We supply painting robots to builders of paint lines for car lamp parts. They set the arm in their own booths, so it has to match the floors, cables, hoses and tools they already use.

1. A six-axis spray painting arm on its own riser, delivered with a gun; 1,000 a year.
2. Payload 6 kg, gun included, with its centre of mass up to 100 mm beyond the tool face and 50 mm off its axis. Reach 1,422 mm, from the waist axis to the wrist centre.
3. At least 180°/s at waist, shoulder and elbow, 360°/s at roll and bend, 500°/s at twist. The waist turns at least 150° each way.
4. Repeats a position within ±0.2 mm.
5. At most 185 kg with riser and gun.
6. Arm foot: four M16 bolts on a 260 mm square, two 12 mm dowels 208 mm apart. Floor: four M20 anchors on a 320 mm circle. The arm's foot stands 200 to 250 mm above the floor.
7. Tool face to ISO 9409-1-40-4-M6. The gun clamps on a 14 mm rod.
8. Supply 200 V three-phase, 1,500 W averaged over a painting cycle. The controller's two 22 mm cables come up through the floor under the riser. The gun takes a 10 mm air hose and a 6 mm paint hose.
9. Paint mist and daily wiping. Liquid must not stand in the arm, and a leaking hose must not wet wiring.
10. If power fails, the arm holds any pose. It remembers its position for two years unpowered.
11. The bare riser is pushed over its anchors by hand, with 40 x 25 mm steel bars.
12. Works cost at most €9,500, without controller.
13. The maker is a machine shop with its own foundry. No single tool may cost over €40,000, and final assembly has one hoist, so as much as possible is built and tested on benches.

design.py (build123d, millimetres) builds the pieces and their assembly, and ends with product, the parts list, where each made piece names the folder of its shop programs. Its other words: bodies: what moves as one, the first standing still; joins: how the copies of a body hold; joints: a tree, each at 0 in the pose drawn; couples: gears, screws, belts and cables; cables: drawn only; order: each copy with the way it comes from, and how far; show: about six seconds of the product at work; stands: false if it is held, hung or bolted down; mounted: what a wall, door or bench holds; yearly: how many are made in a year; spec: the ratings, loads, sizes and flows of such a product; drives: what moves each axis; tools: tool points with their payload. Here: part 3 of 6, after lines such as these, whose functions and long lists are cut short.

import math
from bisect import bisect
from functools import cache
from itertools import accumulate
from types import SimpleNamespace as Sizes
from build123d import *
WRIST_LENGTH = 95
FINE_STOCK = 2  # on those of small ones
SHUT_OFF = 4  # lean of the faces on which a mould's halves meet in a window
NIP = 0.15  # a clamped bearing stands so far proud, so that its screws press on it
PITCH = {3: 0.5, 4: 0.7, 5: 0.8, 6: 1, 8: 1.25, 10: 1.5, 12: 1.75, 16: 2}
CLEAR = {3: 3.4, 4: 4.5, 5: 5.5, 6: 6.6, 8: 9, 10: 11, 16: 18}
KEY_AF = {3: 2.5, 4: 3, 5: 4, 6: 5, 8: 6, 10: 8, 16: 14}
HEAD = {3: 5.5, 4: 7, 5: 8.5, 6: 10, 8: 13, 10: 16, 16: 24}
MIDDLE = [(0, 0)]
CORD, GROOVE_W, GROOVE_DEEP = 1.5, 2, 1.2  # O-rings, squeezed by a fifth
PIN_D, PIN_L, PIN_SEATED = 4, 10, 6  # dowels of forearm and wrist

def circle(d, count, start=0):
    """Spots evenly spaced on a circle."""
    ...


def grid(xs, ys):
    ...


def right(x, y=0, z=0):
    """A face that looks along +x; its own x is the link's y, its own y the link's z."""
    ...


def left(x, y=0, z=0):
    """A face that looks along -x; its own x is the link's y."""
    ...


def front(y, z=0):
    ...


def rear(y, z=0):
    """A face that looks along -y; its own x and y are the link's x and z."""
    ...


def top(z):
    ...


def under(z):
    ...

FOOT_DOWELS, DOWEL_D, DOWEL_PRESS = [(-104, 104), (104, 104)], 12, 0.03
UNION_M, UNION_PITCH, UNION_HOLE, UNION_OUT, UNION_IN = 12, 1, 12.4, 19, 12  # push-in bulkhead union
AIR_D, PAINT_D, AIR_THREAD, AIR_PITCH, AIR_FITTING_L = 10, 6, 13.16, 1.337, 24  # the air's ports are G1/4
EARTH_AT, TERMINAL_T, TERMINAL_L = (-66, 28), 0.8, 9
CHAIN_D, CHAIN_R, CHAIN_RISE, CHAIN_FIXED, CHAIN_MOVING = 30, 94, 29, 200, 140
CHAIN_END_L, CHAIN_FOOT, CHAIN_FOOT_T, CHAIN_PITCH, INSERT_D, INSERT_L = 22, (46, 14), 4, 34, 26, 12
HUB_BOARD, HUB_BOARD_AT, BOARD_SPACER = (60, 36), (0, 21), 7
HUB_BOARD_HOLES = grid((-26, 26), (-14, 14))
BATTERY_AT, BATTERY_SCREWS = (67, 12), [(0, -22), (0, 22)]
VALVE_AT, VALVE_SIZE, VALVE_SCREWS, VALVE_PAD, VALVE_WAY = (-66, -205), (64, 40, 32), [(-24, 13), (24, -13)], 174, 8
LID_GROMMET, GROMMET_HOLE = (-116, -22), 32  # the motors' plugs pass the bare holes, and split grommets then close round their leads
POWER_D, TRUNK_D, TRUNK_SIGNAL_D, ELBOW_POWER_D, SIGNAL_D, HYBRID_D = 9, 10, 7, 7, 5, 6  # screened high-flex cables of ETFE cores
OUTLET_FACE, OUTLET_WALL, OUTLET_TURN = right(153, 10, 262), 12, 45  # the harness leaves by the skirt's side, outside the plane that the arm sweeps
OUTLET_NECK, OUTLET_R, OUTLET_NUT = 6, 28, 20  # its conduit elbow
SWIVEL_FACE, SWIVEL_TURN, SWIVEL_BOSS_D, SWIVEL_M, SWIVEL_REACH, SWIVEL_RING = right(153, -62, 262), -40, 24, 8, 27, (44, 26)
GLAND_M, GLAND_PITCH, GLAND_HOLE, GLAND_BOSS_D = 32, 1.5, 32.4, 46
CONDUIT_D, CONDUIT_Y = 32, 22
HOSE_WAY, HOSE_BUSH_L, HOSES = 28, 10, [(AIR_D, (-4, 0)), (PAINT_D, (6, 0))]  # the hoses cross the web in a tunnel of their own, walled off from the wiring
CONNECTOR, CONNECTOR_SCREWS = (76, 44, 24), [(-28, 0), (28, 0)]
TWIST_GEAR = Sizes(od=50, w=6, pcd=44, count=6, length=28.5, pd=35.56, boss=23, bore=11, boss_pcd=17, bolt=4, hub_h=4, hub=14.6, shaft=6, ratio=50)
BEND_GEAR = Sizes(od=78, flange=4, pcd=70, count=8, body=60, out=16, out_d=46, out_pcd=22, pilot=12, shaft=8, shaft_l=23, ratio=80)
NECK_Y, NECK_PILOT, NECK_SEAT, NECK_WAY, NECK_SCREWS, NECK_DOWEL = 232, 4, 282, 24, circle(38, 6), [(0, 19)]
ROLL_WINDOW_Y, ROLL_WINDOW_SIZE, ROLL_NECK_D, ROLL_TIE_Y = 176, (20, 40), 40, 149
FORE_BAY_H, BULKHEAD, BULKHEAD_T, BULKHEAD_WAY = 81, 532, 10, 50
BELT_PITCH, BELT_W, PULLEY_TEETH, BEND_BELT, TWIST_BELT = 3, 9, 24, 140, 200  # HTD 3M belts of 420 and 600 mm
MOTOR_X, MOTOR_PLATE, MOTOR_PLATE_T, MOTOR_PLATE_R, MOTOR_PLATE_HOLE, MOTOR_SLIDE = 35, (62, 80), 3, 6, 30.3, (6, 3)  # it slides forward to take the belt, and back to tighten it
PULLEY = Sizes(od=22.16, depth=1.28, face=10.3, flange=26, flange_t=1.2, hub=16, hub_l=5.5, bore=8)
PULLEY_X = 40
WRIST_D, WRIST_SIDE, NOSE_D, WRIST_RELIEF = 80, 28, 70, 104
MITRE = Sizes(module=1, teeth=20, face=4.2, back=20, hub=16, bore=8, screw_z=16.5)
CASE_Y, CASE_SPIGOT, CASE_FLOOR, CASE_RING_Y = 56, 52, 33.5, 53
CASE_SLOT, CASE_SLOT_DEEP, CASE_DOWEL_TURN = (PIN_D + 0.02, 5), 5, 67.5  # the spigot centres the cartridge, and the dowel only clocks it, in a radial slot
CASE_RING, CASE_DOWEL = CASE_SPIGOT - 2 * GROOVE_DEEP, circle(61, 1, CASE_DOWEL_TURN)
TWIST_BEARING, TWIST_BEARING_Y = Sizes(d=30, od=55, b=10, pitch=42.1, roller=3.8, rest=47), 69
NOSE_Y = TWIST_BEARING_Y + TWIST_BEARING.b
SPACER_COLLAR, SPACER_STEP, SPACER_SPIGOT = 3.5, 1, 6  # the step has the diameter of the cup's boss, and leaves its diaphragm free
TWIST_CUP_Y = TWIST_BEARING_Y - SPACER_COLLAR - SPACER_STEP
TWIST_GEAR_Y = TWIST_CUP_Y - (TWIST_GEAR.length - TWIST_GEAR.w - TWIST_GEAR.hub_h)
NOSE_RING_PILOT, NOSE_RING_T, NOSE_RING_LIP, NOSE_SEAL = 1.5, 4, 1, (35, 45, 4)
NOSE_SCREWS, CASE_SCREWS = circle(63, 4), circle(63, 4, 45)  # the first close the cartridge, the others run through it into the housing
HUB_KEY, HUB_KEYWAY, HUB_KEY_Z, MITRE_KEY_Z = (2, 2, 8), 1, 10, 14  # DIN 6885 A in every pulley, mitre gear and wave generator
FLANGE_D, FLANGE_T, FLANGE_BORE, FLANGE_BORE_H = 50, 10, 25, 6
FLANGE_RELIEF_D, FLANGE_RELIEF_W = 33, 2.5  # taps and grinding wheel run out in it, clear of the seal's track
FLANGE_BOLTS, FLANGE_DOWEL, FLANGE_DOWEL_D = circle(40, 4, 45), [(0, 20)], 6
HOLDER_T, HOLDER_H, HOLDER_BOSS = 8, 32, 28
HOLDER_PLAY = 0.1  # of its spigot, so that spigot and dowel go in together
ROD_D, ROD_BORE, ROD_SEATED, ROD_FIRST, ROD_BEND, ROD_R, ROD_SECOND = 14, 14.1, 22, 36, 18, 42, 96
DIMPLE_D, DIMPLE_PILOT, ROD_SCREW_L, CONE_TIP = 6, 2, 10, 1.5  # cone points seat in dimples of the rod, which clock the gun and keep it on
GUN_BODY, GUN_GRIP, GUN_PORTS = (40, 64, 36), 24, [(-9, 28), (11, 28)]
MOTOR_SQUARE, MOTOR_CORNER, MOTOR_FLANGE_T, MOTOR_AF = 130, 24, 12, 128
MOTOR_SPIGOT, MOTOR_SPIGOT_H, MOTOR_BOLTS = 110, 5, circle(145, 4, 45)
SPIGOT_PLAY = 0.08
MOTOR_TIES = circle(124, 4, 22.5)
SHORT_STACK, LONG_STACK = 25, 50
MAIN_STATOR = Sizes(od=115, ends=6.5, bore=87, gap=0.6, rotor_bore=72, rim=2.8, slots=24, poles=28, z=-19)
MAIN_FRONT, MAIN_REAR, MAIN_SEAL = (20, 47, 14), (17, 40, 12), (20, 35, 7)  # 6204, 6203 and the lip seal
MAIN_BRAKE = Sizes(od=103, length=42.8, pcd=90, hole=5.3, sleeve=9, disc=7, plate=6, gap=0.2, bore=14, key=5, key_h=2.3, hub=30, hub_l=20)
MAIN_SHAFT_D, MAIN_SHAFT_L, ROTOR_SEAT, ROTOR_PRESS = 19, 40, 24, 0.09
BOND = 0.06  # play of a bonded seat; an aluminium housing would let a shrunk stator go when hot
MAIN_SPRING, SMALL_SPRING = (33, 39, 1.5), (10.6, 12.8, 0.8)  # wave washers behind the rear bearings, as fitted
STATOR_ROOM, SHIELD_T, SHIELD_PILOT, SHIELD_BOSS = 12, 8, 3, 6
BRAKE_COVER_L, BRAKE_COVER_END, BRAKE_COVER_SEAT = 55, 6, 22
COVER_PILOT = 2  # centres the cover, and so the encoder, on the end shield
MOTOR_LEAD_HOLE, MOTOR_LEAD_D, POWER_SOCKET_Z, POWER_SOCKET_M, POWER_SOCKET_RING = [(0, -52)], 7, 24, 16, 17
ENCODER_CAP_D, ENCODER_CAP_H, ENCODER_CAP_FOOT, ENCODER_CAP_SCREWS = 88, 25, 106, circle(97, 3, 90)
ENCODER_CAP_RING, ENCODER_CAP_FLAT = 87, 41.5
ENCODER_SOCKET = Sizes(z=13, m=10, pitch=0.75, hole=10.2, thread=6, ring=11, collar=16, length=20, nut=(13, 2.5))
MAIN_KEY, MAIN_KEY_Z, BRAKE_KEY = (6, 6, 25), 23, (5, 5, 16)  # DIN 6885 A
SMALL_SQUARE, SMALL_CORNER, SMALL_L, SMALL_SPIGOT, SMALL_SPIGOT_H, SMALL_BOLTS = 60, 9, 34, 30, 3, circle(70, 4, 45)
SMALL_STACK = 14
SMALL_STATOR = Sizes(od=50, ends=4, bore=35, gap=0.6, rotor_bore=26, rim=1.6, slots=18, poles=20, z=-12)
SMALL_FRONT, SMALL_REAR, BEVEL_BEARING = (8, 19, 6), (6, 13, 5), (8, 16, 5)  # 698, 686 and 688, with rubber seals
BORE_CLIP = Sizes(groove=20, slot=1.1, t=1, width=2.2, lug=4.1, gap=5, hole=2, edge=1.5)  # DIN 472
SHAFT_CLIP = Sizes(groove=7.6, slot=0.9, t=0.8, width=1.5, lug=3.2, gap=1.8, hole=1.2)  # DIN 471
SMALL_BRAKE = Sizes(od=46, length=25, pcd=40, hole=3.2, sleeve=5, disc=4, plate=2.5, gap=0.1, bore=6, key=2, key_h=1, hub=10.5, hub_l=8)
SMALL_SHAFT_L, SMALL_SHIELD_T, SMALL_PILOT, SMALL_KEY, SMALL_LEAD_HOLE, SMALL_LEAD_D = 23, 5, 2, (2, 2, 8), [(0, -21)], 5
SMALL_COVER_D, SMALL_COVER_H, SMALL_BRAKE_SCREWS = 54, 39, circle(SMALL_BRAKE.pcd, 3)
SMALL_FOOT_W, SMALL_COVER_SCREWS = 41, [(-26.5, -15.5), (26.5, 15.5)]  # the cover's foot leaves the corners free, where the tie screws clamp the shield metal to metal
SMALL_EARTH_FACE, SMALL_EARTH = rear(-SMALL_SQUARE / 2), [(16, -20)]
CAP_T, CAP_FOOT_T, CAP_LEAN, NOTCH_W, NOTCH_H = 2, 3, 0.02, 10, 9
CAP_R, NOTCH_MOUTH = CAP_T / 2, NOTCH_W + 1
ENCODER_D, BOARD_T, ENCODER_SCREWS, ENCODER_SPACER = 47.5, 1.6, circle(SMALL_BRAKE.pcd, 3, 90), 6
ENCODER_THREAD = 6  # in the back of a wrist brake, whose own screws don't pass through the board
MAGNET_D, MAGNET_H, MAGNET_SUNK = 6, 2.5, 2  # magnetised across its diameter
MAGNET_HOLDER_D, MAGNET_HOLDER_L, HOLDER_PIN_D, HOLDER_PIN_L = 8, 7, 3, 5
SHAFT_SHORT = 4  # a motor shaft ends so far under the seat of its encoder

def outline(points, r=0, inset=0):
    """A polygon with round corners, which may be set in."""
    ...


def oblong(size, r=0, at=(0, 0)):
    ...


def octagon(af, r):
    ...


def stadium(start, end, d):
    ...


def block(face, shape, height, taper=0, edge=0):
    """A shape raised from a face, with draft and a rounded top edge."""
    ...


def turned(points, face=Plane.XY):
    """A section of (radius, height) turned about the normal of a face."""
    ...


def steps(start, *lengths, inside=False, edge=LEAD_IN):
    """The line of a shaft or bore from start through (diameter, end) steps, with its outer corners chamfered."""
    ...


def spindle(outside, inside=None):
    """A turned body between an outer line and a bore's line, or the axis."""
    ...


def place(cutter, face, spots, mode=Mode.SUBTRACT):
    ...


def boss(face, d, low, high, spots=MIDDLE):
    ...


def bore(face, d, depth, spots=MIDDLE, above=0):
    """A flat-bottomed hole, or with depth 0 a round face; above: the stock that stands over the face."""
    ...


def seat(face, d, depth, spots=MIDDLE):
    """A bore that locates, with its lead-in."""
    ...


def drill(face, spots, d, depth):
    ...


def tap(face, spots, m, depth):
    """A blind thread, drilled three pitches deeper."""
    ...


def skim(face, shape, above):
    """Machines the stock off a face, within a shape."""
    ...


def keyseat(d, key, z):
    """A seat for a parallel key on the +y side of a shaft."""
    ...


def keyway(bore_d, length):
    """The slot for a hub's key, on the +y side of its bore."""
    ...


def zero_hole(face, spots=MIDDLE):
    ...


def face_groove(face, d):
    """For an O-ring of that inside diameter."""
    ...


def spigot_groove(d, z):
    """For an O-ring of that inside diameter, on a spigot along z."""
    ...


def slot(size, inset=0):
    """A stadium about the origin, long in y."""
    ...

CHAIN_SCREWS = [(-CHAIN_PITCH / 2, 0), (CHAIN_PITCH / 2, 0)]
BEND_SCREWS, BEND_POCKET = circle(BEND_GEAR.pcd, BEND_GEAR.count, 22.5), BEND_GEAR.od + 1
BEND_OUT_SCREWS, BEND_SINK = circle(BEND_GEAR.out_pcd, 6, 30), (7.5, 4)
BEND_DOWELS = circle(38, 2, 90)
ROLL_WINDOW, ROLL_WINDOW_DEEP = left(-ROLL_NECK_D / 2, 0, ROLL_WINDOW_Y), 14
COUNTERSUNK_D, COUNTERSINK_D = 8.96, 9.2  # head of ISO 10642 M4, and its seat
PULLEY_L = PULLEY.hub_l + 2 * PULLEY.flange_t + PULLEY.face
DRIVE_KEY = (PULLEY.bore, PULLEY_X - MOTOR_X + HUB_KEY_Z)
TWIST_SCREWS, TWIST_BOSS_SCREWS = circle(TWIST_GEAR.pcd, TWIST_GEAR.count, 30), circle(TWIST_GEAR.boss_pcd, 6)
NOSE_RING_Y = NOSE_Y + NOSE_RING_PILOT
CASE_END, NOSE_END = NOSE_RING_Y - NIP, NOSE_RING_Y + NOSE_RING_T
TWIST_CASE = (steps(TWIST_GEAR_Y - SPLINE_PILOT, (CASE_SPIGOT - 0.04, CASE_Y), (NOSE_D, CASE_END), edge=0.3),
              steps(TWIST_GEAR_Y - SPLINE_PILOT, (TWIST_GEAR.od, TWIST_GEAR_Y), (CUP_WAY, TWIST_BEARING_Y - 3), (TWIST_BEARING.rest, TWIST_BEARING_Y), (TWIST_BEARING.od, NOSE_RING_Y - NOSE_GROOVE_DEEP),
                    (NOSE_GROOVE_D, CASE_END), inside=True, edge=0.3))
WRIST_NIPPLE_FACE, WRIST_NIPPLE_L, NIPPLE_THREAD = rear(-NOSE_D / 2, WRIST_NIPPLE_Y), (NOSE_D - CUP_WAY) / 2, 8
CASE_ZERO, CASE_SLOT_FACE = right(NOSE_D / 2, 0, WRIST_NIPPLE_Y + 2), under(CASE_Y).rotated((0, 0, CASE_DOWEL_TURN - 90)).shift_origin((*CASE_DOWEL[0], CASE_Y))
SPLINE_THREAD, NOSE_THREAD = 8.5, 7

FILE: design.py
def make_twist_case():
    """Holds the circular spline and the flange's bearing on one axis."""
    with BuildPart() as case:
        add(spindle(*TWIST_CASE))
        spigot_groove(CASE_RING, CASE_RING_Y)
        tap(under(TWIST_GEAR_Y), TWIST_SCREWS, 3, SPLINE_THREAD)
        skim(CASE_SLOT_FACE.offset(-CASE_SLOT_DEEP), slot(CASE_SLOT), CASE_SLOT_DEEP)
        tap(top(CASE_END), NOSE_SCREWS, 3, NOSE_THREAD)
        bore(top(CASE_END), CLEAR[3], CASE_END - CASE_Y, CASE_SCREWS)
        bore(WRIST_NIPPLE_FACE, 6, NIPPLE_THREAD)
        bore(WRIST_NIPPLE_FACE, 6 - PITCH[6], WRIST_NIPPLE_L + 1)
        zero_hole(CASE_ZERO)
    return case.part


SPACER_END = TWIST_BEARING_Y + SPACER_SPIGOT
TWIST_SPACER = steps(TWIST_CUP_Y - 2, (TWIST_GEAR.bore - 0.02, TWIST_CUP_Y), (TWIST_GEAR.boss, TWIST_CUP_Y + SPACER_STEP), (NOSE_SEAL[0], TWIST_BEARING_Y), (TWIST_BEARING.d, SPACER_END), edge=0.3)


def make_twist_spacer():
    """The cup's solid seat; it is centred in the inner ring of the flange's bearing, and clamps it."""
    with BuildPart() as spacer:
        add(spindle(TWIST_SPACER))
        bore(top(SPACER_END), CLEAR[TWIST_GEAR.bolt], SPACER_END - TWIST_CUP_Y, TWIST_BOSS_SCREWS)
    return spacer.part


NOSE_RING = (steps(NOSE_Y, (TWIST_BEARING.od - 0.04, NOSE_RING_Y), (NOSE_D, NOSE_END)),
             steps(NOSE_Y, (NOSE_SEAL[1], NOSE_END - NOSE_RING_LIP), (NOSE_SEAL[0] + 2, NOSE_END), inside=True, edge=0.3))


def make_nose_ring():
    """Clamps the bearing's outer ring, and holds the lip seal behind a lip that shields it."""
    with BuildPart() as ring:
        add(spindle(*NOSE_RING))
        bore(top(NOSE_END), CLEAR[3], NOSE_RING_T, NOSE_SCREWS + CASE_SCREWS)
    return ring.part


FLANGE_BACK, FLANGE_NECK, CUP_THREAD = SPACER_END + NIP, WRIST_LENGTH - FLANGE_T, 8
TOOL_FLANGE = steps(FLANGE_BACK, (TWIST_BEARING.d, NOSE_Y), (NOSE_SEAL[0], FLANGE_NECK), (FLANGE_D, WRIST_LENGTH))
FLANGE_FACE, FLANGE_ZERO = top(WRIST_LENGTH), right(FLANGE_D / 2, 0, WRIST_LENGTH - 4.5)


def make_tool_flange():
    """Its neck is the seal's track; the bolt holes lie outside the seal."""
    with BuildPart() as flange:
        add(spindle(TOOL_FLANGE))
        place(make_ring(FLANGE_RELIEF_D, FLANGE_D, FLANGE_RELIEF_W), top(FLANGE_NECK - FLANGE_RELIEF_W), MIDDLE)
        seat(FLANGE_FACE, FLANGE_BORE, FLANGE_BORE_H)
        bore(FLANGE_FACE, 6, FLANGE_T, FLANGE_BOLTS)
        bore(FLANGE_FACE, FLANGE_DOWEL_D, FLANGE_T, FLANGE_DOWEL)
        tap(under(FLANGE_BACK), TWIST_BOSS_SCREWS, TWIST_GEAR.bolt, CUP_THREAD)
        zero_hole(FLANGE_ZERO)
    return flange.part


GUN_HOLDER = steps(-4, (FLANGE_BORE - HOLDER_PLAY, 0), (FLANGE_D + 2, HOLDER_T), (HOLDER_BOSS, HOLDER_H))
HOLDER_SCREW_FACE = right(HOLDER_BOSS / 2, 0, HOLDER_H - ROD_SEATED / 2)


def make_gun_holder():
    with BuildPart() as holder:
        add(spindle(GUN_HOLDER))
        seat(top(HOLDER_H), ROD_BORE, ROD_SEATED)
        bore(top(HOLDER_T), CLEAR[6], HOLDER_T, FLANGE_BOLTS)
        bore(top(HOLDER_T), FLANGE_DOWEL_D - DOWEL_PRESS, HOLDER_T, FLANGE_DOWEL)
        bore(HOLDER_SCREW_FACE, 6, HOLDER_BOSS / 2)
    return holder.part


ROD_KNEE = (ROD_R * (1 - math.cos(math.radians(ROD_BEND))), ROD_FIRST + ROD_R * math.sin(math.radians(ROD_BEND)))
ROD_END = Pos(ROD_KNEE[0], 0, ROD_KNEE[1]) * Rot(0, ROD_BEND, 0) * Pos(0, 0, ROD_SECOND)
CONE_L = (DIMPLE_D - CONE_TIP) / 2
DIMPLES = [right(ROD_D / 2, 0, ROD_SEATED / 2), Plane(ROD_END * right(ROD_D / 2, 0, -GUN_GRIP / 2).location)]


def make_gun_rod():
    with BuildPart() as rod:
        with BuildLine(Plane.XZ):
            Line((0, 0), (0, ROD_FIRST))
            TangentArc((0, ROD_FIRST), ROD_KNEE, tangent=(0, 1))
            Line(ROD_KNEE, (ROD_END.position.X, ROD_END.position.Z))
        with BuildSketch():
            Circle(ROD_D / 2)
        sweep()
        for face in DIMPLES:
            add(turned([(0, 0), (DIMPLE_D / 2, 0), (0, -DIMPLE_D / 2)], face), mode=Mode.SUBTRACT)
            drill(face, MIDDLE, DIMPLE_PILOT, DIMPLE_D / 2)
    return rod.part

# Main motors. Pieces behind the housing are built on its rear face, with z pointing away from the shaft's end.

def housing_length(stack):
    return -MAIN_STATOR.z + stack + STATOR_ROOM


def back_of(length):
    return Plane((0, 0, -length), x_dir=(-1, 0, 0), z_dir=(0, 0, -1))


FRONT_BEARING_Z = MAIN_STATOR.z + 1
BEARING_BOSS_D, WINDING_ROOM = 60, 111
MOTOR_NOSE = steps(FRONT_BEARING_Z + MAIN_FRONT[2], (30, MOTOR_SPIGOT_H - MAIN_SEAL[2]), (MAIN_SEAL[1], MOTOR_SPIGOT_H), inside=True)
TIE_L = 40
TIE_DEPTH = TIE_L - BRAKE_COVER_SEAT - SHIELD_T + 1.5
MOTOR_SPIGOT_LINE = [((MOTOR_SPIGOT - SPIGOT_PLAY) / 2, 0), *steps(0, (MOTOR_SPIGOT - SPIGOT_PLAY, MOTOR_SPIGOT_H))[2:]]


@cache
def cast_motor_housing(stack):
    length = housing_length(stack) + FINE_STOCK
    with BuildPart() as housing:
        add(block(back_of(-FINE_STOCK), oblong((MOTOR_SQUARE, MOTOR_SQUARE), MOTOR_CORNER), MOTOR_FLANGE_T + FINE_STOCK, 1))
        add(turned([(0, 0), (MOTOR_SPIGOT / 2 + FINE_STOCK + 0.5, 0), (MOTOR_SPIGOT / 2 + FINE_STOCK, MOTOR_SPIGOT_H + FINE_STOCK), (0, MOTOR_SPIGOT_H + FINE_STOCK)]))
        add(block(back_of(MOTOR_FLANGE_T), octagon(MOTOR_AF + 1, 10), length - MOTOR_FLANGE_T, 1))
        add(turned([(0, -length), (WINDING_ROOM / 2 + 1, -length), (WINDING_ROOM / 2, -8, 3), (BEARING_BOSS_D / 2 + 0.5, -8, 3), (BEARING_BOSS_D / 2, FRONT_BEARING_Z), (MAIN_FRONT[1] / 2 - FINE_STOCK, FRONT_BEARING_Z),
                    (MAIN_FRONT[1] / 2 - FINE_STOCK - 0.5, FRONT_BEARING_Z + MAIN_FRONT[2] - FINE_STOCK), (0, FRONT_BEARING_Z + MAIN_FRONT[2] - FINE_STOCK)]), mode=Mode.SUBTRACT)
    return housing.part


def motor_housing(stack):
    length = housing_length(stack)
    with BuildPart() as housing:
        add(cast_motor_housing(stack))
        add(turned([(MOTOR_SQUARE, 0), *MOTOR_SPIGOT_LINE, (0, MOTOR_SPIGOT_H), (0, 10), (MOTOR_SQUARE, 10)]), mode=Mode.SUBTRACT)
        add(spindle(MOTOR_NOSE), mode=Mode.SUBTRACT)
        bore(back_of(length), 2 * MOTOR_SQUARE, 0, above=FINE_STOCK)
        seat(back_of(length), MAIN_STATOR.od + BOND, length + MAIN_STATOR.z)
        seat(back_of(-FRONT_BEARING_Z), MAIN_FRONT[1], MAIN_FRONT[2])
        bore(top(0), CLEAR[8], MOTOR_FLANGE_T, MOTOR_BOLTS)
        tap(back_of(length), MOTOR_TIES, 4, TIE_DEPTH)
    return housing.part


def make_motor_housing():
    return motor_housing(SHORT_STACK)


def make_long_motor_housing():
    return motor_housing(LONG_STACK)


def motor_shaft_end(stack):
    return -(housing_length(stack) + SHIELD_T + BRAKE_COVER_L - SHAFT_SHORT)


def motor_shaft_line(stack):
    back = -housing_length(stack)
    return steps(motor_shaft_end(stack), (MAIN_BRAKE.bore, back - SHIELD_T + 1), (MAIN_REAR[0] + 0.01, back + SHIELD_BOSS + MAIN_SPRING[2]), (22, MAIN_STATOR.z - stack), (ROTOR_SEAT + ROTOR_PRESS, MAIN_STATOR.z),
                 (28, FRONT_BEARING_Z), (MAIN_FRONT[0] + 0.01, MOTOR_SPIGOT_H + 1), (MAIN_SHAFT_D, MAIN_SHAFT_L))


def brake_key_z(stack):
    return -housing_length(stack) - SHIELD_T - MAIN_BRAKE.hub_l / 2


def motor_shaft(stack):
    with BuildPart() as shaft:
        add(spindle(motor_shaft_line(stack)))
        tap(top(MAIN_SHAFT_L), MIDDLE, 6, 14)
        drill(under(motor_shaft_end(stack)), MIDDLE, HOLDER_PIN_D, HOLDER_PIN_L + 1)
        keyseat(MAIN_SHAFT_D, MAIN_KEY, MAIN_KEY_Z)
        keyseat(MAIN_BRAKE.bore, BRAKE_KEY, brake_key_z(stack))
    return shaft.part


def make_motor_shaft():
    return motor_shaft(SHORT_STACK)


def make_long_motor_shaft():
    return motor_shaft(LONG_STACK)


ROTOR_HUB = steps(0, (MAIN_STATOR.rotor_bore - 0.06, SHORT_STACK)), steps(0, (ROTOR_SEAT, SHORT_STACK), inside=True)


def make_rotor_hub():
    """The long motor has two."""
    with BuildPart() as hub:
        add(spindle(*ROTOR_HUB))
    return hub.part


SHIELD_BORE = steps(-SHIELD_BOSS, (MAIN_REAR[1], MAIN_REAR[2] - SHIELD_BOSS), (32, SHIELD_T), inside=True)
SHIELD_FRONT = steps(-SHIELD_BOSS, (52, -SHIELD_PILOT), (MAIN_STATOR.od - 0.02, 0), (2 * MOTOR_AF, 1))[:-4]
SHIELD_RIM = SHIELD_T - COVER_PILOT
SHIELD_BACK = steps(SHIELD_RIM - 1, (2 * MOTOR_AF, SHIELD_RIM), (MAIN_STATOR.od - 0.02, SHIELD_T))[4:]
SHIELD_OUTLINE, BRAKE_SCREWS = (MOTOR_AF - 1, 10), circle(MAIN_BRAKE.pcd, 3, 90)


def make_end_shield():
    """Carries the rear bearing; its outer face is the brake's friction face."""
    with BuildPart() as shield:
        extrude(octagon(*SHIELD_OUTLINE), amount=SHIELD_RIM)
        add(spindle(SHIELD_FRONT))
        add(spindle(SHIELD_BACK))
        add(spindle(SHIELD_BORE), mode=Mode.SUBTRACT)
        bore(top(SHIELD_T), CLEAR[4], SHIELD_T, MOTOR_TIES)
        bore(top(SHIELD_T), 5, SHIELD_T + SHIELD_PILOT, BRAKE_SCREWS)
        bore(top(SHIELD_T), MOTOR_LEAD_D, SHIELD_T + SHIELD_PILOT, MOTOR_LEAD_HOLE)
    return shield.part


BRAKE_ROOM, SOCKET_SPOT_D, TIE_SINK_D, SHAFT_WAY = 107, 24, 8, 20
POWER_SOCKET_FACE = rear(-MOTOR_AF / 2 + 2, POWER_SOCKET_Z)
COVER_MOUTH = under(-COVER_PILOT)


@cache
def cast_brake_cover():
    mouth = -COVER_PILOT - FINE_STOCK
    with BuildPart() as cover:
        add(block(top(mouth), octagon(MOTOR_AF, 10), BRAKE_COVER_L - mouth, 1, 2))
        add(turned([(0, mouth), (BRAKE_ROOM / 2 + 2, mouth), (BRAKE_ROOM / 2, BRAKE_COVER_L - BRAKE_COVER_END, 3), (0, BRAKE_COVER_L - BRAKE_COVER_END)]), mode=Mode.SUBTRACT)
        add(turned([(0, BRAKE_COVER_L), (ENCODER_CAP_FOOT / 2 + 2, BRAKE_COVER_L), (ENCODER_CAP_FOOT / 2 + 1, BRAKE_COVER_L + FINE_STOCK), (0, BRAKE_COVER_L + FINE_STOCK)]))
    return cover.part


def make_brake_cover():
    end = top(BRAKE_COVER_L)
    with BuildPart() as cover:
        add(cast_brake_cover())
        bore(COVER_MOUTH, 2 * MOTOR_AF, 0, above=FINE_STOCK)
        seat(COVER_MOUTH, MAIN_STATOR.od, COVER_PILOT + 0.5)
        bore(end, 2 * MOTOR_AF, 0, above=FINE_STOCK)
        bore(end, SHAFT_WAY, BRAKE_COVER_END)
        bore(end, TIE_SINK_D, BRAKE_COVER_L - BRAKE_COVER_SEAT, MOTOR_TIES)
        bore(end, CLEAR[4], BRAKE_COVER_L + COVER_PILOT, MOTOR_TIES)
        bore(end, 3, BRAKE_COVER_END, ENCODER_SCREWS + ENCODER_CAP_SCREWS)
        bore(POWER_SOCKET_FACE, SOCKET_SPOT_D, 0, above=3)
        bore(POWER_SOCKET_FACE, POWER_SOCKET_M, 12)
    return cover.part


def cup(d, height):
    return turned([(0, 0), (d / 2, 0), (d / 2 - height * CAP_LEAN, height, CAP_R + CAP_T), (0, height)])


def cup_room(d, height):
    return turned([(0, 0), (d / 2 - CAP_T, 0), (d / 2 - CAP_T - height * CAP_LEAN, height - CAP_T, CAP_R), (0, height - CAP_T)])


ENCODER_SOCKET_FACE = Plane((0, ENCODER_SOCKET.z * CAP_LEAN - ENCODER_CAP_FLAT, ENCODER_SOCKET.z), x_dir=(1, 0, 0), z_dir=(0, -1, CAP_LEAN))


def encoder_cap_room():
    with BuildPart() as room:
        add(cup_room(ENCODER_CAP_D, ENCODER_CAP_H))
        split(bisect_by=ENCODER_SOCKET_FACE.offset(-CAP_T), keep=Keep.BOTTOM)
    return room.part


def moulded_encoder_cap():
    """A cup on a closed foot, with a flat at -y for the socket."""
    with BuildPart() as cap:
        add(cup(ENCODER_CAP_D, ENCODER_CAP_H))
        split(bisect_by=ENCODER_SOCKET_FACE, keep=Keep.BOTTOM)
        add(block(Plane.XY, Face(Wire.make_circle(ENCODER_CAP_FOOT / 2)), CAP_FOOT_T, 1))
        fillet(cap.edges(Select.NEW).group_by(Axis.Z)[-1], CAP_R)
        add(encoder_cap_room(), mode=Mode.SUBTRACT)
        face_groove(under(0), ENCODER_CAP_RING)
        bore(top(CAP_FOOT_T), CLEAR[3], CAP_FOOT_T, ENCODER_CAP_SCREWS)
    return cap.part


def make_encoder_cap():
    with BuildPart() as cap:
        add(moulded_encoder_cap())
        bore(ENCODER_SOCKET_FACE, ENCODER_SOCKET.hole, CAP_T)
    return cap.part


# Wrist motors

SMALL_OUTLINE = ((SMALL_SQUARE, SMALL_SQUARE), SMALL_CORNER)
SMALL_BEARING_END = SMALL_SPIGOT_H - 1
SMALL_BEARING_Z = SMALL_BEARING_END - SMALL_FRONT[2]
BORE_CLIP_Z, SHAFT_CLIP_Z = SMALL_BEARING_Z - BORE_CLIP.t, SMALL_BEARING_END + SHAFT_CLIP.t - SHAFT_CLIP.slot  # where their grooves begin
SMALL_HOUSING_BORE = steps(-SMALL_L, (SMALL_STATOR.od + BOND, SMALL_STATOR.z), (47.5, BORE_CLIP_Z - BORE_CLIP.edge - 0.5), (SMALL_FRONT[1], SMALL_BEARING_END), (16, SMALL_SPIGOT_H), inside=True, edge=0.4)
SMALL_NOSE = steps(-1, (2 * SMALL_SQUARE, 0), (SMALL_SPIGOT - 0.03, SMALL_SPIGOT_H))[4:]


def make_wrist_motor_housing():
    with BuildPart() as housing:
        extrude(oblong(*SMALL_OUTLINE), amount=-SMALL_L)
        add(spindle(SMALL_NOSE))
        add(spindle(SMALL_HOUSING_BORE), mode=Mode.SUBTRACT)
        bore(under(BORE_CLIP_Z), BORE_CLIP.groove, BORE_CLIP.slot)
        tap(top(0), SMALL_BOLTS, 4, 8)
        tap(back_of(SMALL_L), SMALL_BOLTS, 3, 9)
        tap(SMALL_EARTH_FACE, SMALL_EARTH, 3, 6.5)
    return housing.part


SMALL_SHAFT_END = -(SMALL_L + SMALL_SHIELD_T + SMALL_BRAKE.length - SHAFT_SHORT)
SMALL_SHAFT = steps(SMALL_SHAFT_END, (SMALL_REAR[0], SMALL_PILOT + SMALL_SPRING[2] - SMALL_L), (8, SMALL_STATOR.z - SMALL_STACK - 2), (SMALL_STATOR.rotor_bore - 0.06, SMALL_STATOR.z + 2), (10, SMALL_BEARING_Z), (SMALL_FRONT[0], SMALL_SHAFT_L), edge=0.3)
SMALL_KEY_Z = -SMALL_L - SMALL_SHIELD_T - SMALL_BRAKE.hub_l / 2


def make_wrist_motor_shaft():
    with BuildPart() as shaft:
        add(spindle(SMALL_SHAFT))
        drill(under(SMALL_SHAFT_END), MIDDLE, HOLDER_PIN_D, HOLDER_PIN_L + 1)
        keyseat(SMALL_BRAKE.bore, SMALL_KEY, SMALL_KEY_Z)
        keyseat(DRIVE_KEY[0], HUB_KEY, DRIVE_KEY[1])
        place(make_ring(SHAFT_CLIP.groove, SMALL_FRONT[0] + 1, SHAFT_CLIP.slot), top(SHAFT_CLIP_Z), MIDDLE)
    return shaft.part


SMALL_SHIELD_BORE = steps(-SMALL_PILOT, (SMALL_REAR[1], SMALL_REAR[2] - SMALL_PILOT), (11, SMALL_SHIELD_T), inside=True, edge=0.3)
SMALL_SHIELD_FRONT = steps(-SMALL_PILOT, (SMALL_STATOR.od - 0.02, 0), (2 * SMALL_SQUARE, 1), edge=0.4)[:-4]


def make_wrist_motor_shield():
    with BuildPart() as shield:
        extrude(oblong(*SMALL_OUTLINE), amount=SMALL_SHIELD_T)
        add(spindle(SMALL_SHIELD_FRONT))
        add(spindle(SMALL_SHIELD_BORE), mode=Mode.SUBTRACT)
        bore(top(SMALL_SHIELD_T), CLEAR[3], SMALL_SHIELD_T, SMALL_BOLTS)
        bore(top(SMALL_SHIELD_T), 3, SMALL_SHIELD_T + SMALL_PILOT, SMALL_BRAKE_SCREWS)
        bore(top(SMALL_SHIELD_T), 3, SMALL_SHIELD_T, SMALL_COVER_SCREWS)
        bore(top(SMALL_SHIELD_T), SMALL_LEAD_D, SMALL_SHIELD_T + SMALL_PILOT, SMALL_LEAD_HOLE)
    return shield.part


def wrist_cover_room():
    with BuildPart() as room:
        add(cup_room(SMALL_COVER_D, SMALL_COVER_H))
        add(block(Plane.XY, oblong((NOTCH_MOUTH, 8), at=(0, -SMALL_COVER_D / 2)), NOTCH_H, SHUT_OFF))
    return room.part


def make_wrist_motor_cover():
    """A cup on a cross-shaped foot, with a notch at -y that holds the keyed socket; it lies inside a sealed link."""
    a, b = SMALL_SQUARE / 2, SMALL_FOOT_W / 2
    foot = [(sx * x, sy * y) for sx, sy in ((1, 1), (-1, 1), (-1, -1), (1, -1)) for x, y in [(a, b), (b, b), (b, a)][::sx * sy]]
    with BuildPart() as cover:
        add(block(Plane.XY, outline(foot, 2), CAP_FOOT_T, 1))
        add(cup(SMALL_COVER_D, SMALL_COVER_H))
        add(wrist_cover_room(), mode=Mode.SUBTRACT)
        bore(top(CAP_FOOT_T), CLEAR[3], CAP_FOOT_T, SMALL_COVER_SCREWS)
        skim(top(0), oblong((NOTCH_W + 6, 24), at=(0, -SMALL_COVER_D / 2 - 12)), CAP_FOOT_T + 1)
    return cover.part


# Encoders

MAGNET_HOLDER = steps(-HOLDER_PIN_L, (HOLDER_PIN_D - 0.04, 0), (MAGNET_HOLDER_D, MAGNET_HOLDER_L), edge=0.3)


def make_magnet_holder():
    """Keeps the magnet away from the steel shaft, which would short its field."""
    with BuildPart() as holder:
        add(spindle(MAGNET_HOLDER))
        bore(top(MAGNET_HOLDER_L), MAGNET_D + 0.1, MAGNET_SUNK)
    return holder.part


# Boards, bare

def make_encoder_board():
    with BuildPart() as board:
        boss(Plane.XY, ENCODER_D, 0, BOARD_T)
        bore(top(BOARD_T), 3.2, BOARD_T, ENCODER_SCREWS)
    return board.part


def make_battery_board():
    with BuildPart() as board:
        extrude(oblong(HUB_BOARD), amount=BOARD_T)
        bore(top(BOARD_T), 3.2, BOARD_T, HUB_BOARD_HOLES)
    return board.part


# Bought parts

def hexagon(af):
    return outline(circle(af / math.cos(math.pi / 6), 6))


@cache
def make_cap_screw(m, length):
    with BuildPart() as screw:
        add(turned([(0, -length), (0.39 * m, -length), (m / 2, 0.12 * m - length), (m / 2, 0), (HEAD[m] / 2, 0), (HEAD[m] / 2, 0.9 * m), (0.45 * HEAD[m], m), (0, m)]))
        skim(top(0.45 * m), hexagon(KEY_AF[m]), m)
    return screw.part


@cache
def make_countersunk_screw(length):
    with BuildPart() as screw:
        add(turned([(0, -length), (2, -length), (2, 2 - COUNTERSUNK_D / 2), (COUNTERSUNK_D / 2, 0), (0, 0)]))
        skim(top(-1.8), hexagon(2.5), 2)
    return screw.part


@cache
def make_set_screw(m, length):
    with BuildPart() as screw:
        add(turned([(0, -length), (0.38 * m, -length), (m / 2, 0.12 * m - length), (m / 2, 0), (0, 0)]))
        skim(top(-0.39 * m), hexagon(m / 2), m)
    return screw.part


def make_cone_screw():
    with BuildPart() as screw:
        add(turned([(0, -ROD_SCREW_L), (CONE_TIP / 2, -ROD_SCREW_L), (DIMPLE_D / 2, CONE_L - ROD_SCREW_L), (DIMPLE_D / 2, 0), (0, 0)]))
        skim(top(-2.4), hexagon(DIMPLE_D / 2), 3)
    return screw.part


def circlip(size, band, lugs):
    """band, lugs: the inner and outer radius of each; the gap lies at -y."""
    with BuildPart() as clip:
        add(make_ring(2 * lugs[0], 2 * lugs[1], size.t))
        add(block(Plane.XY, oblong((size.gap + 4 * size.hole, lugs[1]), at=(0, -lugs[1] / 2)), size.t), mode=Mode.INTERSECT)
        add(make_ring(2 * band[0], 2 * band[1], size.t))
        skim(Plane.XY, oblong((size.gap, lugs[1] + 1), at=(0, -lugs[1] / 2 - 0.5)), size.t)
        across = size.gap / 2 + size.hole
        bore(top(size.t), size.hole, size.t, grid((-across, across), (-math.sqrt((sum(lugs) / 2) ** 2 - across**2),)))
    return clip.part


def make_bore_clip():
    r = BORE_CLIP.groove / 2
    return circlip(BORE_CLIP, (r - BORE_CLIP.width, r), (r - BORE_CLIP.lug, r))


def make_shaft_clip():
    r = SHAFT_CLIP.groove / 2
    return circlip(SHAFT_CLIP, (r, r + SHAFT_CLIP.width), (r, r + SHAFT_CLIP.lug))


@cache
def make_ring(d, od, length):
    """A washer, spacer, bush or shim; with no bore, a pin or magnet."""
    with BuildPart() as ring:
        boss(Plane.XY, od, 0, length)
        if d:
            bore(top(length), d, length)
    return ring.part


@cache
def make_key(width, height, length):
    return block(Plane.XY, stadium((width - length) / 2, (length - width) / 2, width), height)


def ball_track(d, od, b, play):
    land, floor = d / 2 + 0.16 * (od - d) + play, d / 2 + 0.1 * (od - d) + play
    return [(land, 0.25 * b), (floor, 0.4 * b), (floor, 0.6 * b), (land, 0.75 * b)]


@cache
def make_inner_ring(d, od, b):
    with BuildPart() as ring:
        add(spindle([(d / 2 + 0.16 * (od - d), 0), *ball_track(d, od, b, 0), (d / 2 + 0.16 * (od - d), b)], steps(0, (d, b), inside=True, edge=0.3)))
    return ring.part


@cache
def make_outer_ring(d, od, b):
    """With its balls and shields."""
    land, track = od / 2 - 0.16 * (od - d), ball_track(d, od, b, 0.04)
    with BuildPart() as ring:
        add(spindle(steps(0, (od, b), edge=0.3), [(land, 0), (land, 0.4), (track[0][0], 0.4), *track, (track[0][0], b - 0.4), (land, b - 0.4), (land, b)]))
    return ring.part


def make_roller_outer_ring(size):
    p, h, c = size.pitch / 2 + 0.25, size.roller * 0.707, size.b / 2
    with BuildPart() as ring:
        add(turned([(p, 0), *steps(0, (size.od, size.b)), (p, size.b), (p, c + h), (p + h, c), (p, c - h)]))
    return ring.part


def make_roller_inner_ring(size):
    p, h, c = size.pitch / 2 - 0.25, size.roller * 0.707, size.b / 2
    with BuildPart() as ring:
        add(turned([(p, 0), (p, c - h), (p + 0.25, c - h), (p + 0.25 + h, c), (p + 0.25, c + h), (p, c + h), (p, size.b), *steps(0, (size.d, size.b), inside=True)[::-1]]))
    return ring.part


@cache
def make_lip_seal(d, od, b):
    """Its open side, which faces the grease, is at z = 0."""
    r, k = d / 2, min(b / 7, 1)
    with BuildPart() as seal:
        add(turned([(od / 2, 0), (od / 2, b), (r + k, b), (r + k, b - 2 * k), (r, 2 * k), (r + k, k), (r + 2.6 * k, k), (r + 2.6 * k, b - 1.6 * k), (od / 2 - 1.6 * k, b - 1.6 * k), (od / 2 - 1.6 * k, 0)]))
    return seal.part


@cache
def make_o_ring(d, cord=CORD):
    with BuildPart() as ring:
        Torus((d + cord) / 2, cord / 2)
    return ring.part


O_RING_Z, INPUT_D, PINION_D = -6, 32, 24


def make_cycloid_case(gear):
    with BuildPart() as case:
        add(spindle(steps(-gear.depth, (gear.body - 0.04, O_RING_Z - 1.4), (gear.body - 3.2, O_RING_Z + 1.4), (gear.body - 0.04, 0), (gear.od, gear.flange), (gear.body, gear.nose)), steps(-gear.depth, (gear.out_d + 0.6, gear.nose), inside=True)))
        bore(top(gear.flange), CLEAR[gear.bolt], gear.flange, circle(gear.pcd, gear.count, 180 / gear.count))
    return case.part


def make_cycloid_carrier(gear):
    """With its cranks, lobed discs and pair of angular-contact bearings."""
    with BuildPart() as carrier:
        add(spindle(steps(1 - gear.depth, (gear.out_d - 0.04, gear.out)), steps(1 - gear.depth, (INPUT_D + 2, 0), (PINION_D + 1, gear.out - 8), (44, gear.out), inside=True)))
        bore(top(gear.out), gear.out_bolt, gear.out_bolt_l - gear.hub + 3, circle(gear.out_pcd, gear.out_count))
    return carrier.part


INPUT_FLOOR, INPUT_SCREW_SEAT, INPUT_END = MAIN_SHAFT_L, 78, 88


def make_input_gear():
    """In the motor's coordinates."""
    with BuildPart() as gear:
        add(spindle(steps(MOTOR_SPIGOT_H + 2, (INPUT_D, INPUT_FLOOR + 6), (20, INPUT_SCREW_SEAT - 2), (PINION_D, INPUT_END)), steps(MOTOR_SPIGOT_H + 2, (MAIN_SHAFT_D, INPUT_FLOOR), (CLEAR[6], INPUT_SCREW_SEAT), (11, INPUT_END), inside=True)))
        skim(top(0), oblong((MAIN_KEY[0], 8), at=(0, MAIN_SHAFT_D / 2 - 1.2)), INPUT_FLOOR - 2)
        with BuildSketch(top(INPUT_SCREW_SEAT - 2)):
            with PolarLocations(PINION_D / 2, 18):
                Polygon((0.5, 1.6), (-1.9, 0.5), (-1.9, -0.5), (0.5, -1.6), align=None)
        extrude(amount=INPUT_END, mode=Mode.SUBTRACT)
    return gear.part


def make_circular_spline(gear):
    with BuildPart() as ring:
        add(spindle(steps(0, (gear.od, gear.w)), steps(0, (1.002 * gear.pd, gear.w), inside=True, edge=0)))
        bore(top(gear.w), 3.5, gear.w, circle(gear.pcd, gear.count))
    return ring.part


def cup_floor(gear):
    """The outer and the inner face of the flexspline's boss."""
    low = gear.hub_h + gear.w - gear.length
    return low, low + 0.084 * gear.pd


def make_flexspline(gear):
    r, t, b, (low, floor) = 0.4965 * gear.pd, 0.012 * gear.pd, gear.boss / 2, cup_floor(gear)
    with BuildPart() as cup:
        add(turned([(gear.bore / 2, low), (b, low), (b, low + t / 2), (r - 4 * t, low + t / 2), (r - t / 2, low + 4 * t), (r - t / 2, -t), (r, 0), (r, gear.w), (r - 1.5 * t, gear.w),
                    (r - 1.5 * t, low + 4.5 * t), (r - 4.5 * t, low + 1.5 * t), (b, low + 1.5 * t), (b, floor), (gear.bore / 2, floor)]))
        bore(top(floor), CLEAR[gear.bolt], floor - low, circle(gear.boss_pcd, 6))
    return cup.part


def set_screw_faces(d, z):
    """Where two set screws at 90 degrees enter a hub, clear of its keyway; they only hold it lengthwise."""
    return [right(d / 2, 0, z), rear(-d / 2, z)]


def make_wave_generator(gear):
    ball, mid = 0.07 * gear.pd, 0.41 * gear.pd
    with BuildPart() as plug:
        boss(Plane.XY, 0.95 * gear.pd, 0, gear.w - 0.3)
        add(spindle(steps(gear.w / 2, (2 * mid + 0.8 * ball, gear.w), edge=0), steps(gear.w / 2, (2 * mid - 0.8 * ball, gear.w), edge=0)), mode=Mode.SUBTRACT)
        boss(Plane.XY, 0.9 * ball, gear.w / 2, gear.w - 1, circle(2 * mid, 23))
        boss(Plane.XY, gear.hub, 0, gear.w + gear.hub_h)
        bore(top(gear.w + gear.hub_h), gear.shaft, gear.w + gear.hub_h)
        keyway(gear.shaft, gear.w + gear.hub_h)
        for face in set_screw_faces(gear.hub, gear.w + gear.hub_h / 2):
            bore(face, 3, gear.hub / 2)
    return plug.part


def make_bend_gear_case():
    """z = 0 is the seat of its flange, and the input looks along +z."""
    g = BEND_GEAR
    with BuildPart() as case:
        add(spindle(steps(1 - g.out, (g.body - 0.03, 0), (g.od, g.flange)), steps(1 - g.out, (g.out_d + 0.6, 0), (g.shaft + 3, g.flange), inside=True, edge=0)))
        bore(top(g.flange), CLEAR[3], g.flange, BEND_SCREWS)
    return case.part


def make_bend_gear_output():
    g = BEND_GEAR
    with BuildPart() as output:
        add(spindle(steps(-g.out - 2, (g.pilot - 0.02, -g.out), (g.out_d, -0.4))))
        bore(top(-0.4), 43, 6.4)
        bore(under(-g.out), 4, 8.2, BEND_OUT_SCREWS)
        bore(under(-g.out), PIN_D, PIN_L / 2, BEND_DOWELS)
    return output.part


def make_bend_gear_input():
    with BuildPart() as shaft:
        add(spindle(steps(-6.4, (42.4, -0.4), (BEND_GEAR.shaft + 2.5, PULLEY_X - MOTOR_X), (BEND_GEAR.shaft, BEND_GEAR.shaft_l), edge=0.3)))
        keyseat(DRIVE_KEY[0], HUB_KEY, DRIVE_KEY[1])
    return shaft.part


def make_stator(size, stack):
    with BuildPart() as stator:
        add(make_ring(size.bore, size.od, stack))
        with BuildSketch():
            with PolarLocations(size.bore / 2, size.slots):
                Rectangle(2.4, 1.2)
        extrude(amount=stack, mode=Mode.SUBTRACT)
    return stator.part


def make_windings(size, stack):
    outer, inner = size.od / 2 - size.rim, size.bore / 2 + 1.3
    with BuildPart() as windings:
        for face in (under(0), top(stack)):
            add(turned([(inner, 0), (outer, 0), (outer, 0.7 * size.ends), (outer - 0.3 * size.ends, size.ends), (inner + 0.3 * size.ends, size.ends), (inner, 0.7 * size.ends)], face))
            with BuildSketch(face.offset(size.ends / 4)):
                with PolarLocations((outer + inner) / 2, size.slots):
                    Rectangle(outer - inner + 2, 1)
            extrude(amount=size.ends, mode=Mode.SUBTRACT)
    return windings.part


def make_rotor(size, stack):
    outer = size.bore / 2 - size.gap
    with BuildPart() as rotor:
        add(make_ring(size.rotor_bore, 2 * outer, stack + 4).moved(Pos(0, 0, -2)))
        with BuildSketch(top(-2)):
            with PolarLocations(outer, size.poles):
                Rectangle(1.1 * (outer - size.rotor_bore / 2), 0.5)
        extrude(amount=stack + 4, mode=Mode.SUBTRACT)
    return rotor.part


def make_brake_body(size, screws, tapped=()):
    low = size.disc + size.plate + size.gap
    with BuildPart() as coil:
        add(spindle(steps(low, (size.od, size.length)), steps(low, (size.hub + 1, size.length), inside=True)))
        boss(Plane.XY, size.sleeve, 0, low, screws)
        bore(top(size.length), size.hole, size.length, screws)
        if tapped:
            bore(top(size.length), 3, ENCODER_THREAD, tapped)
    return coil.part


def make_brake_plate(size, screws):
    with BuildPart() as plate:
        add(make_ring(size.hub + 1, size.od - 1, size.plate).moved(Pos(0, 0, size.disc)))
        bore(top(size.disc + size.plate), size.sleeve + 0.4, size.plate, screws)
    return plate.part


def make_brake_disc(size):
    with BuildPart() as disc:
        add(spindle(steps(0, (size.pcd - size.sleeve - 2, size.disc), (size.hub, size.hub_l), edge=0), steps(0, (size.bore, size.hub_l), edge=0)))
        skim(top(0), oblong((size.key, 2 * size.key), at=(0, size.bore / 2 + size.key_h - size.key)), size.hub_l)
    return disc.part


def make_pulley():
    low = PULLEY.hub_l + PULLEY.flange_t
    with BuildPart() as pulley:
        add(spindle(steps(0, (PULLEY.hub, PULLEY.hub_l), (PULLEY.flange, low), (PULLEY.od, low + PULLEY.face), (PULLEY.flange, PULLEY_L), edge=0), steps(0, (PULLEY.bore, PULLEY_L), edge=0)))
        with BuildSketch(top(low)):
            with PolarLocations(PULLEY.od / 2, PULLEY_TEETH):
                Polygon((0.3, 1.2), (-0.7, 0.95), (-PULLEY.depth, 0.45), (-PULLEY.depth, -0.45), (-0.7, -0.95), (0.3, -1.2), align=None)
        extrude(amount=PULLEY.face, mode=Mode.SUBTRACT)
        keyway(PULLEY.bore, PULLEY_L)
        for face in set_screw_faces(PULLEY.hub, PULLEY.hub_l / 2):
            bore(face, 3, PULLEY.hub / 2)
    return pulley.part


def make_belt(teeth):
    """Round two equal pulleys, the first at the origin and the second along +x."""
    r, run = PULLEY_TEETH * BELT_PITCH / (2 * math.pi), (teeth - PULLEY_TEETH) * BELT_PITCH / 2

    def spot(s, h):
        lap, s = divmod(s, run + math.pi * r)
        a = max(s - run, 0) / r
        x, y = min(s, run) + (r + h) * math.sin(a), (r + h) * math.cos(a)
        return (run - x, -y) if lap % 2 else (x, y)

    tooth = [(-1.05, -0.38), (-0.55, -1.35), (0.55, -1.35), (1.05, -0.38)]
    with BuildPart() as belt:
        extrude(stadium(0, run, 2 * r + 1.6), amount=BELT_W / 2, both=True)
        extrude(outline([spot(k * BELT_PITCH + u, h) for k in range(1, teeth + 1) for u, h in tooth]), amount=BELT_W, both=True, mode=Mode.SUBTRACT)
    return belt.part


def make_mitre_gear():
    """The apex of its cone is the origin; 0.12 mm of backlash."""
    m, heel = MITRE.module, MITRE.module * MITRE.teeth / 2
    cone, side = heel * math.sqrt(2), math.sqrt(0.5)
    toe, base = 1 - MITRE.face / cone, cone * math.cos(math.radians(20))
    involute = lambda r: math.tan(math.acos(min(base / r, 1))) - math.acos(min(base / r, 1))
    flank = [(h, ((math.pi * m / 2 - 0.06) / (2 * cone) + involute(cone) - involute(cone + h)) / side) for h in (-1.4 * m, -0.8 * m, -0.4 * m, 0, 0.5 * m, m)]
    corners = [(h, -a) for h, a in flank] + flank[::-1]
    flat = lambda h, a: Vector(heel + side * h, (heel + side * h) * math.tan(a), heel - side * h)
    tooth = Solid.make_loft([Wire.make_polygon([flat(h, a) * k for h, a in corners]) for k in (toe, 1)], ruled=True)
    root = (heel - 1.25 * m * side, heel + 1.25 * m * side)
    with BuildPart() as gear:
        add(turned([(MITRE.bore / 2, toe * root[1] + 0.4), (toe * root[0] - 0.4, toe * root[1] + 0.4), (toe * root[0], toe * root[1]), root, (MITRE.hub / 2, sum(root) - MITRE.hub / 2), (MITRE.hub / 2, MITRE.back), (MITRE.bore / 2, MITRE.back)]))
        add([tooth.moved(Rot(0, 0, 360 * k / MITRE.teeth)) for k in range(MITRE.teeth)])
        keyway(MITRE.bore, MITRE.back)
        for face in set_screw_faces(MITRE.hub, MITRE.screw_z):
            bore(face, 3, MITRE.hub / 2)
    return gear.part


def make_power_socket():
    """Angled, keyed, with its plug; the cable leaves along +x."""
    with BuildPart() as socket:
        add(spindle(steps(-7, (POWER_SOCKET_M, 0), (22, 26))))
        add(spindle(steps(0, (20, 20), (24, 34), (18, 46), edge=1)).moved(right(0, 0, 16).location))
        face_groove(under(0), POWER_SOCKET_RING)
    return socket.part


def make_encoder_socket():
    """Keyed, with its plug; a nut draws its collar against the cap."""
    size = ENCODER_SOCKET
    with BuildPart() as socket:
        add(spindle(steps(-size.thread, (size.m, 0), (size.collar, 3), (size.m, 5), (13, size.length - 5), (8, size.length))))
        face_groove(under(0), size.ring)
    return socket.part


def make_lead_socket(d):
    """Keyed; its neck lies in the notch of a cap of that diameter."""
    with BuildPart() as socket:
        add(make_ring(d - 2 * CAP_T - 3.6, d - 2 * CAP_T - 0.6, NOTCH_H - 0.1))
        add(block(Plane.XY, oblong((NOTCH_W + 5, 12), at=(0, -d / 2)), NOTCH_H), mode=Mode.INTERSECT)
        add(block(Plane.XY, oblong((NOTCH_W - 0.5, 7.4), at=(0, -d / 2)), NOTCH_H - 0.1))
        add(block(Plane.XY, oblong((NOTCH_W + 4, 11), 1, (0, -d / 2 - 5.6)), NOTCH_H + 2))
    return socket.part


def make_conduit_gland():
    with BuildPart() as gland:
        add(spindle(steps(-10, (GLAND_M, 0), (36, 8), (39, 22), edge=1), steps(-10, (25, 8), (CONDUIT_D + 1, 22), inside=True)))
        add(block(Plane.XY, hexagon(36), 6))
        bore(top(6), 25, 6)
    return gland.part


OUTLET_MOUTH = right(OUTLET_R, 0, OUTLET_NECK + OUTLET_R)


def make_conduit_elbow():
    """It swivels on its thread, and opens lengthwise to take the harness; its mouth looks along +x."""
    with BuildPart() as elbow:
        with BuildSketch(top(OUTLET_NECK)):
            Circle(17.5)
            Circle(12.5, mode=Mode.SUBTRACT)
        revolve(axis=Axis((OUTLET_R, 0, OUTLET_NECK), (0, 1, 0)), revolution_arc=90)
        add(spindle(steps(-10, (GLAND_M, 0), (39, OUTLET_NECK), edge=1), steps(-10, (25, OUTLET_NECK), edge=0)))
        add(spindle(steps(0, (39, OUTLET_NUT), edge=1), steps(0, (25, OUTLET_NUT - 14), (CONDUIT_D + 1, OUTLET_NUT), edge=0)).moved(OUTLET_MOUTH.location))
    return elbow.part


def make_conduit_holder():
    """Its ring swivels on the stud, opens to take the conduit along y, and grips the corrugations; hinge and catch are not drawn."""
    d, length = SWIVEL_RING
    with BuildPart() as holder:
        add(spindle(steps(-OUTLET_WALL, (SWIVEL_M, 0), (14, SWIVEL_REACH - CONDUIT_D / 2 - 2))))
        add(block(Plane.XY, hexagon(17), 4))
        add(spindle(steps(0, (d, length), edge=1), steps(0, (CONDUIT_D + 1, length), inside=True, edge=3)).moved(front(-length / 2, SWIVEL_REACH).location))
    return holder.part


def make_grommet(wall, leads):
    """Split; the slit is not drawn."""
    with BuildPart() as grommet:
        add(spindle(steps(-wall - 2, (GROMMET_HOLE + 5, -wall), (GROMMET_HOLE, 0), (GROMMET_HOLE + 5, 2))))
        for d, spot in leads:
            bore(top(2), d, wall + 4, [spot])
    return grommet.part


def make_hose_bush():
    with BuildPart() as bush:
        add(spindle(steps(-HOSE_BUSH_L, (HOSE_WAY, 0), (HOSE_WAY + 5, 2))))
        for d, spot in HOSES:
            bore(top(2), d, HOSE_BUSH_L + 2, [spot])
    return bush.part

def make_window_bush():
    """In the roll shaft's coordinates; it lines the window's edges."""
    inner = ROLL_WINDOW.offset(-ROLL_WINDOW_DEEP)
    with BuildPart() as bush:
        for inset, bore_d in ((0, NECK_WAY - 1), (-1.5, ROLL_NECK_D)):
            with BuildPart():
                add(block(inner, slot(ROLL_WINDOW_SIZE, inset), ROLL_WINDOW_DEEP + 2))
                add(make_ring(bore_d, ROLL_NECK_D + 3, NECK_Y), mode=Mode.INTERSECT)
        skim(inner, slot(ROLL_WINDOW_SIZE, 1.5), ROLL_WINDOW_DEEP + 2)
    return bush.part


def make_lead_tie():
    """Round the roll shaft's neck and, at -x, over both leads."""
    r, t = ROLL_NECK_D / 2, 1.2
    with BuildPart() as tie:
        for grow, mode in ((t, Mode.ADD), (0, Mode.SUBTRACT)):
            with BuildSketch():
                Circle(r + grow)
                with Locations((-r, 0)):
                    RectangleRounded(2 * (HYBRID_D + grow), 2 * (HYBRID_D + 0.5 + grow), HYBRID_D / 2 + grow)
            extrude(amount=2.5, both=True, mode=mode)
        add(block(top(-2.5), oblong((7, 4), 1, (0, r + 2.5)), 5))
    return tie.part


def make_elbow_connector():
    """Its back, at z = 0, is screwed to the hatch; the plugs are drawn with it."""
    with BuildPart() as connector:
        add(block(under(0), oblong(CONNECTOR[:2], 4), CONNECTOR[2], 0, 1))
        bore(top(0), 4, 9, CONNECTOR_SCREWS)
    return connector.part


def make_blind_grommet():
    with BuildPart() as plug:
        add(spindle(steps(-BULKHEAD_T - 2, (BULKHEAD_WAY + 3, -BULKHEAD_T), (BULKHEAD_WAY, 0), (BULKHEAD_WAY + 6, 2))))
        bore(under(-BULKHEAD_T - 2), BULKHEAD_WAY - 6, BULKHEAD_T + 2)
    return plug.part


def make_receptacle(inlet):
    with BuildPart() as shell:
        add(block(Plane.XY, oblong((inlet.flange, inlet.flange), 4), 3))
        add(spindle(steps(-16, (inlet.hole - 1, 0), (inlet.thread, 22))))
        bore(top(3), CLEAR[3], 3, inlet.screws)
        face_groove(under(0), inlet.ring)
    return shell.part


PLUG_L = 78


def make_plug(inlet):
    with BuildPart() as plug:
        add(spindle(steps(10, (inlet.thread + 7, 34), (inlet.thread - 1, 62), (36, 72), (30, PLUG_L), edge=1.5)))
        bore(under(10), inlet.thread, 12)
    return plug.part


def make_battery():
    with BuildPart() as pack:
        add(block(Plane.XY, oblong((12, 52), 3), 3))
        add(block(Plane.XY, oblong((32, 34), 6), 52))
        bore(top(3), CLEAR[3], 3, BATTERY_SCREWS)
    return pack.part


VALVE_PORTS, AIR_THREAD_L = [left(-VALVE_SIZE[0] / 2, 0, 12), right(VALVE_SIZE[0] / 2, 0, 12)], 7  # outlet and inlet


def make_valve():
    with BuildPart() as valve:
        add(block(Plane.XY, oblong(VALVE_SIZE[:2], 3), VALVE_SIZE[2] - 8, 0, 1))
        add(block(Plane.XY, oblong((34, VALVE_SIZE[1] - 6), 4), VALVE_SIZE[2], 0, 2))
        bore(top(VALVE_SIZE[2]), CLEAR[4], VALVE_SIZE[2], VALVE_SCREWS)
        for face in VALVE_PORTS:
            bore(face, AIR_THREAD, AIR_THREAD_L + 3)
    return valve.part


def make_grease_nipple():
    with BuildPart() as nipple:
        add(turned([(0, -5.5), (3, -5.5), (3, 3), (2.3, 5), (3.2, 7), (2.2, 10), (0, 10)]))
        add(block(Plane.XY, hexagon(7), 3))
    return nipple.part


def make_waist_nipple():
    """A grease nipple in front, and a socket for the tube behind."""
    with BuildPart() as nipple:
        add(turned([(0, -UNION_IN), (5, -UNION_IN), (5, 2 - UNION_IN), (UNION_M / 2, 2 - UNION_IN), (UNION_M / 2, 6), (2.3, 8), (3.2, 10), (2.2, 13), (0, 13)]))
        add(block(Plane.XY, hexagon(14), 6))
        bore(under(-UNION_IN), 6.1, 12)
    return nipple.part


def make_air_fitting():
    with BuildPart() as fitting:
        add(spindle(steps(-AIR_THREAD_L, (AIR_THREAD, 0), (16.8, AIR_FITTING_L - 3), (14, AIR_FITTING_L))))
        add(block(Plane.XY, hexagon(17), 5.5))
        bore(top(AIR_FITTING_L), 7.5, AIR_FITTING_L + AIR_THREAD_L)
        bore(top(AIR_FITTING_L), AIR_D + 0.2, 17)
    return fitting.part


def make_hose_fitting():
    with BuildPart() as fitting:
        add(spindle(steps(-5, (6, 0), (11, 16), (9, 19))))
        add(block(Plane.XY, hexagon(12), 6))
        bore(top(19), 3, 24)
        bore(top(19), 6.2, 12)
    return fitting.part


def make_hose_union():
    """It takes a hose at each end."""
    with BuildPart() as union:
        add(spindle(steps(-UNION_IN, (10, 2 - UNION_IN), (UNION_M, 0), (12.6, UNION_OUT - 3), (10, UNION_OUT))))
        add(block(Plane.XY, hexagon(14), 6))
        bore(top(UNION_OUT), 4, UNION_OUT + UNION_IN)
        bore(top(UNION_OUT), 6.1, 12)
        bore(under(-UNION_IN), 6.1, 12)
    return union.part


def make_nut(m, af, height):
    with BuildPart() as nut:
        add(block(Plane.XY, hexagon(af), height))
        bore(top(height), m, height)
    return nut.part


def make_ring_terminal(m):
    """Its barrel points along -y."""
    with BuildPart() as terminal:
        add(block(Plane.XY, oblong((0.6 * m, TERMINAL_L), at=(0, -TERMINAL_L / 2)), TERMINAL_T))
        add(block(Plane.XY, oblong((0.6 * m, 3), at=(0, 1.5 - TERMINAL_L)), 0.6 * m))
        boss(Plane.XY, 1.9 * m, 0, TERMINAL_T)
        bore(top(TERMINAL_T), m + 0.3, TERMINAL_T)
    return terminal.part


CHAIN_MOUTH = right(CHAIN_END_L / 2, 0, CHAIN_RISE)


def make_chain_bracket():
    """Its split ring takes the chain's last ball at -x, and closes on the insert at +x; the split is not drawn."""
    with BuildPart() as bracket:
        add(block(Plane.XY, oblong(CHAIN_FOOT, 3), CHAIN_FOOT_T))
        add(block(Plane.XY, oblong((CHAIN_END_L, CHAIN_FOOT[1])), CHAIN_RISE))
        boss(CHAIN_MOUTH, CHAIN_D, -CHAIN_END_L, 0)
        bore(CHAIN_MOUTH, INSERT_D, CHAIN_END_L)
        bore(top(CHAIN_FOOT_T), CLEAR[5], CHAIN_FOOT_T, CHAIN_SCREWS)
    return bracket.part
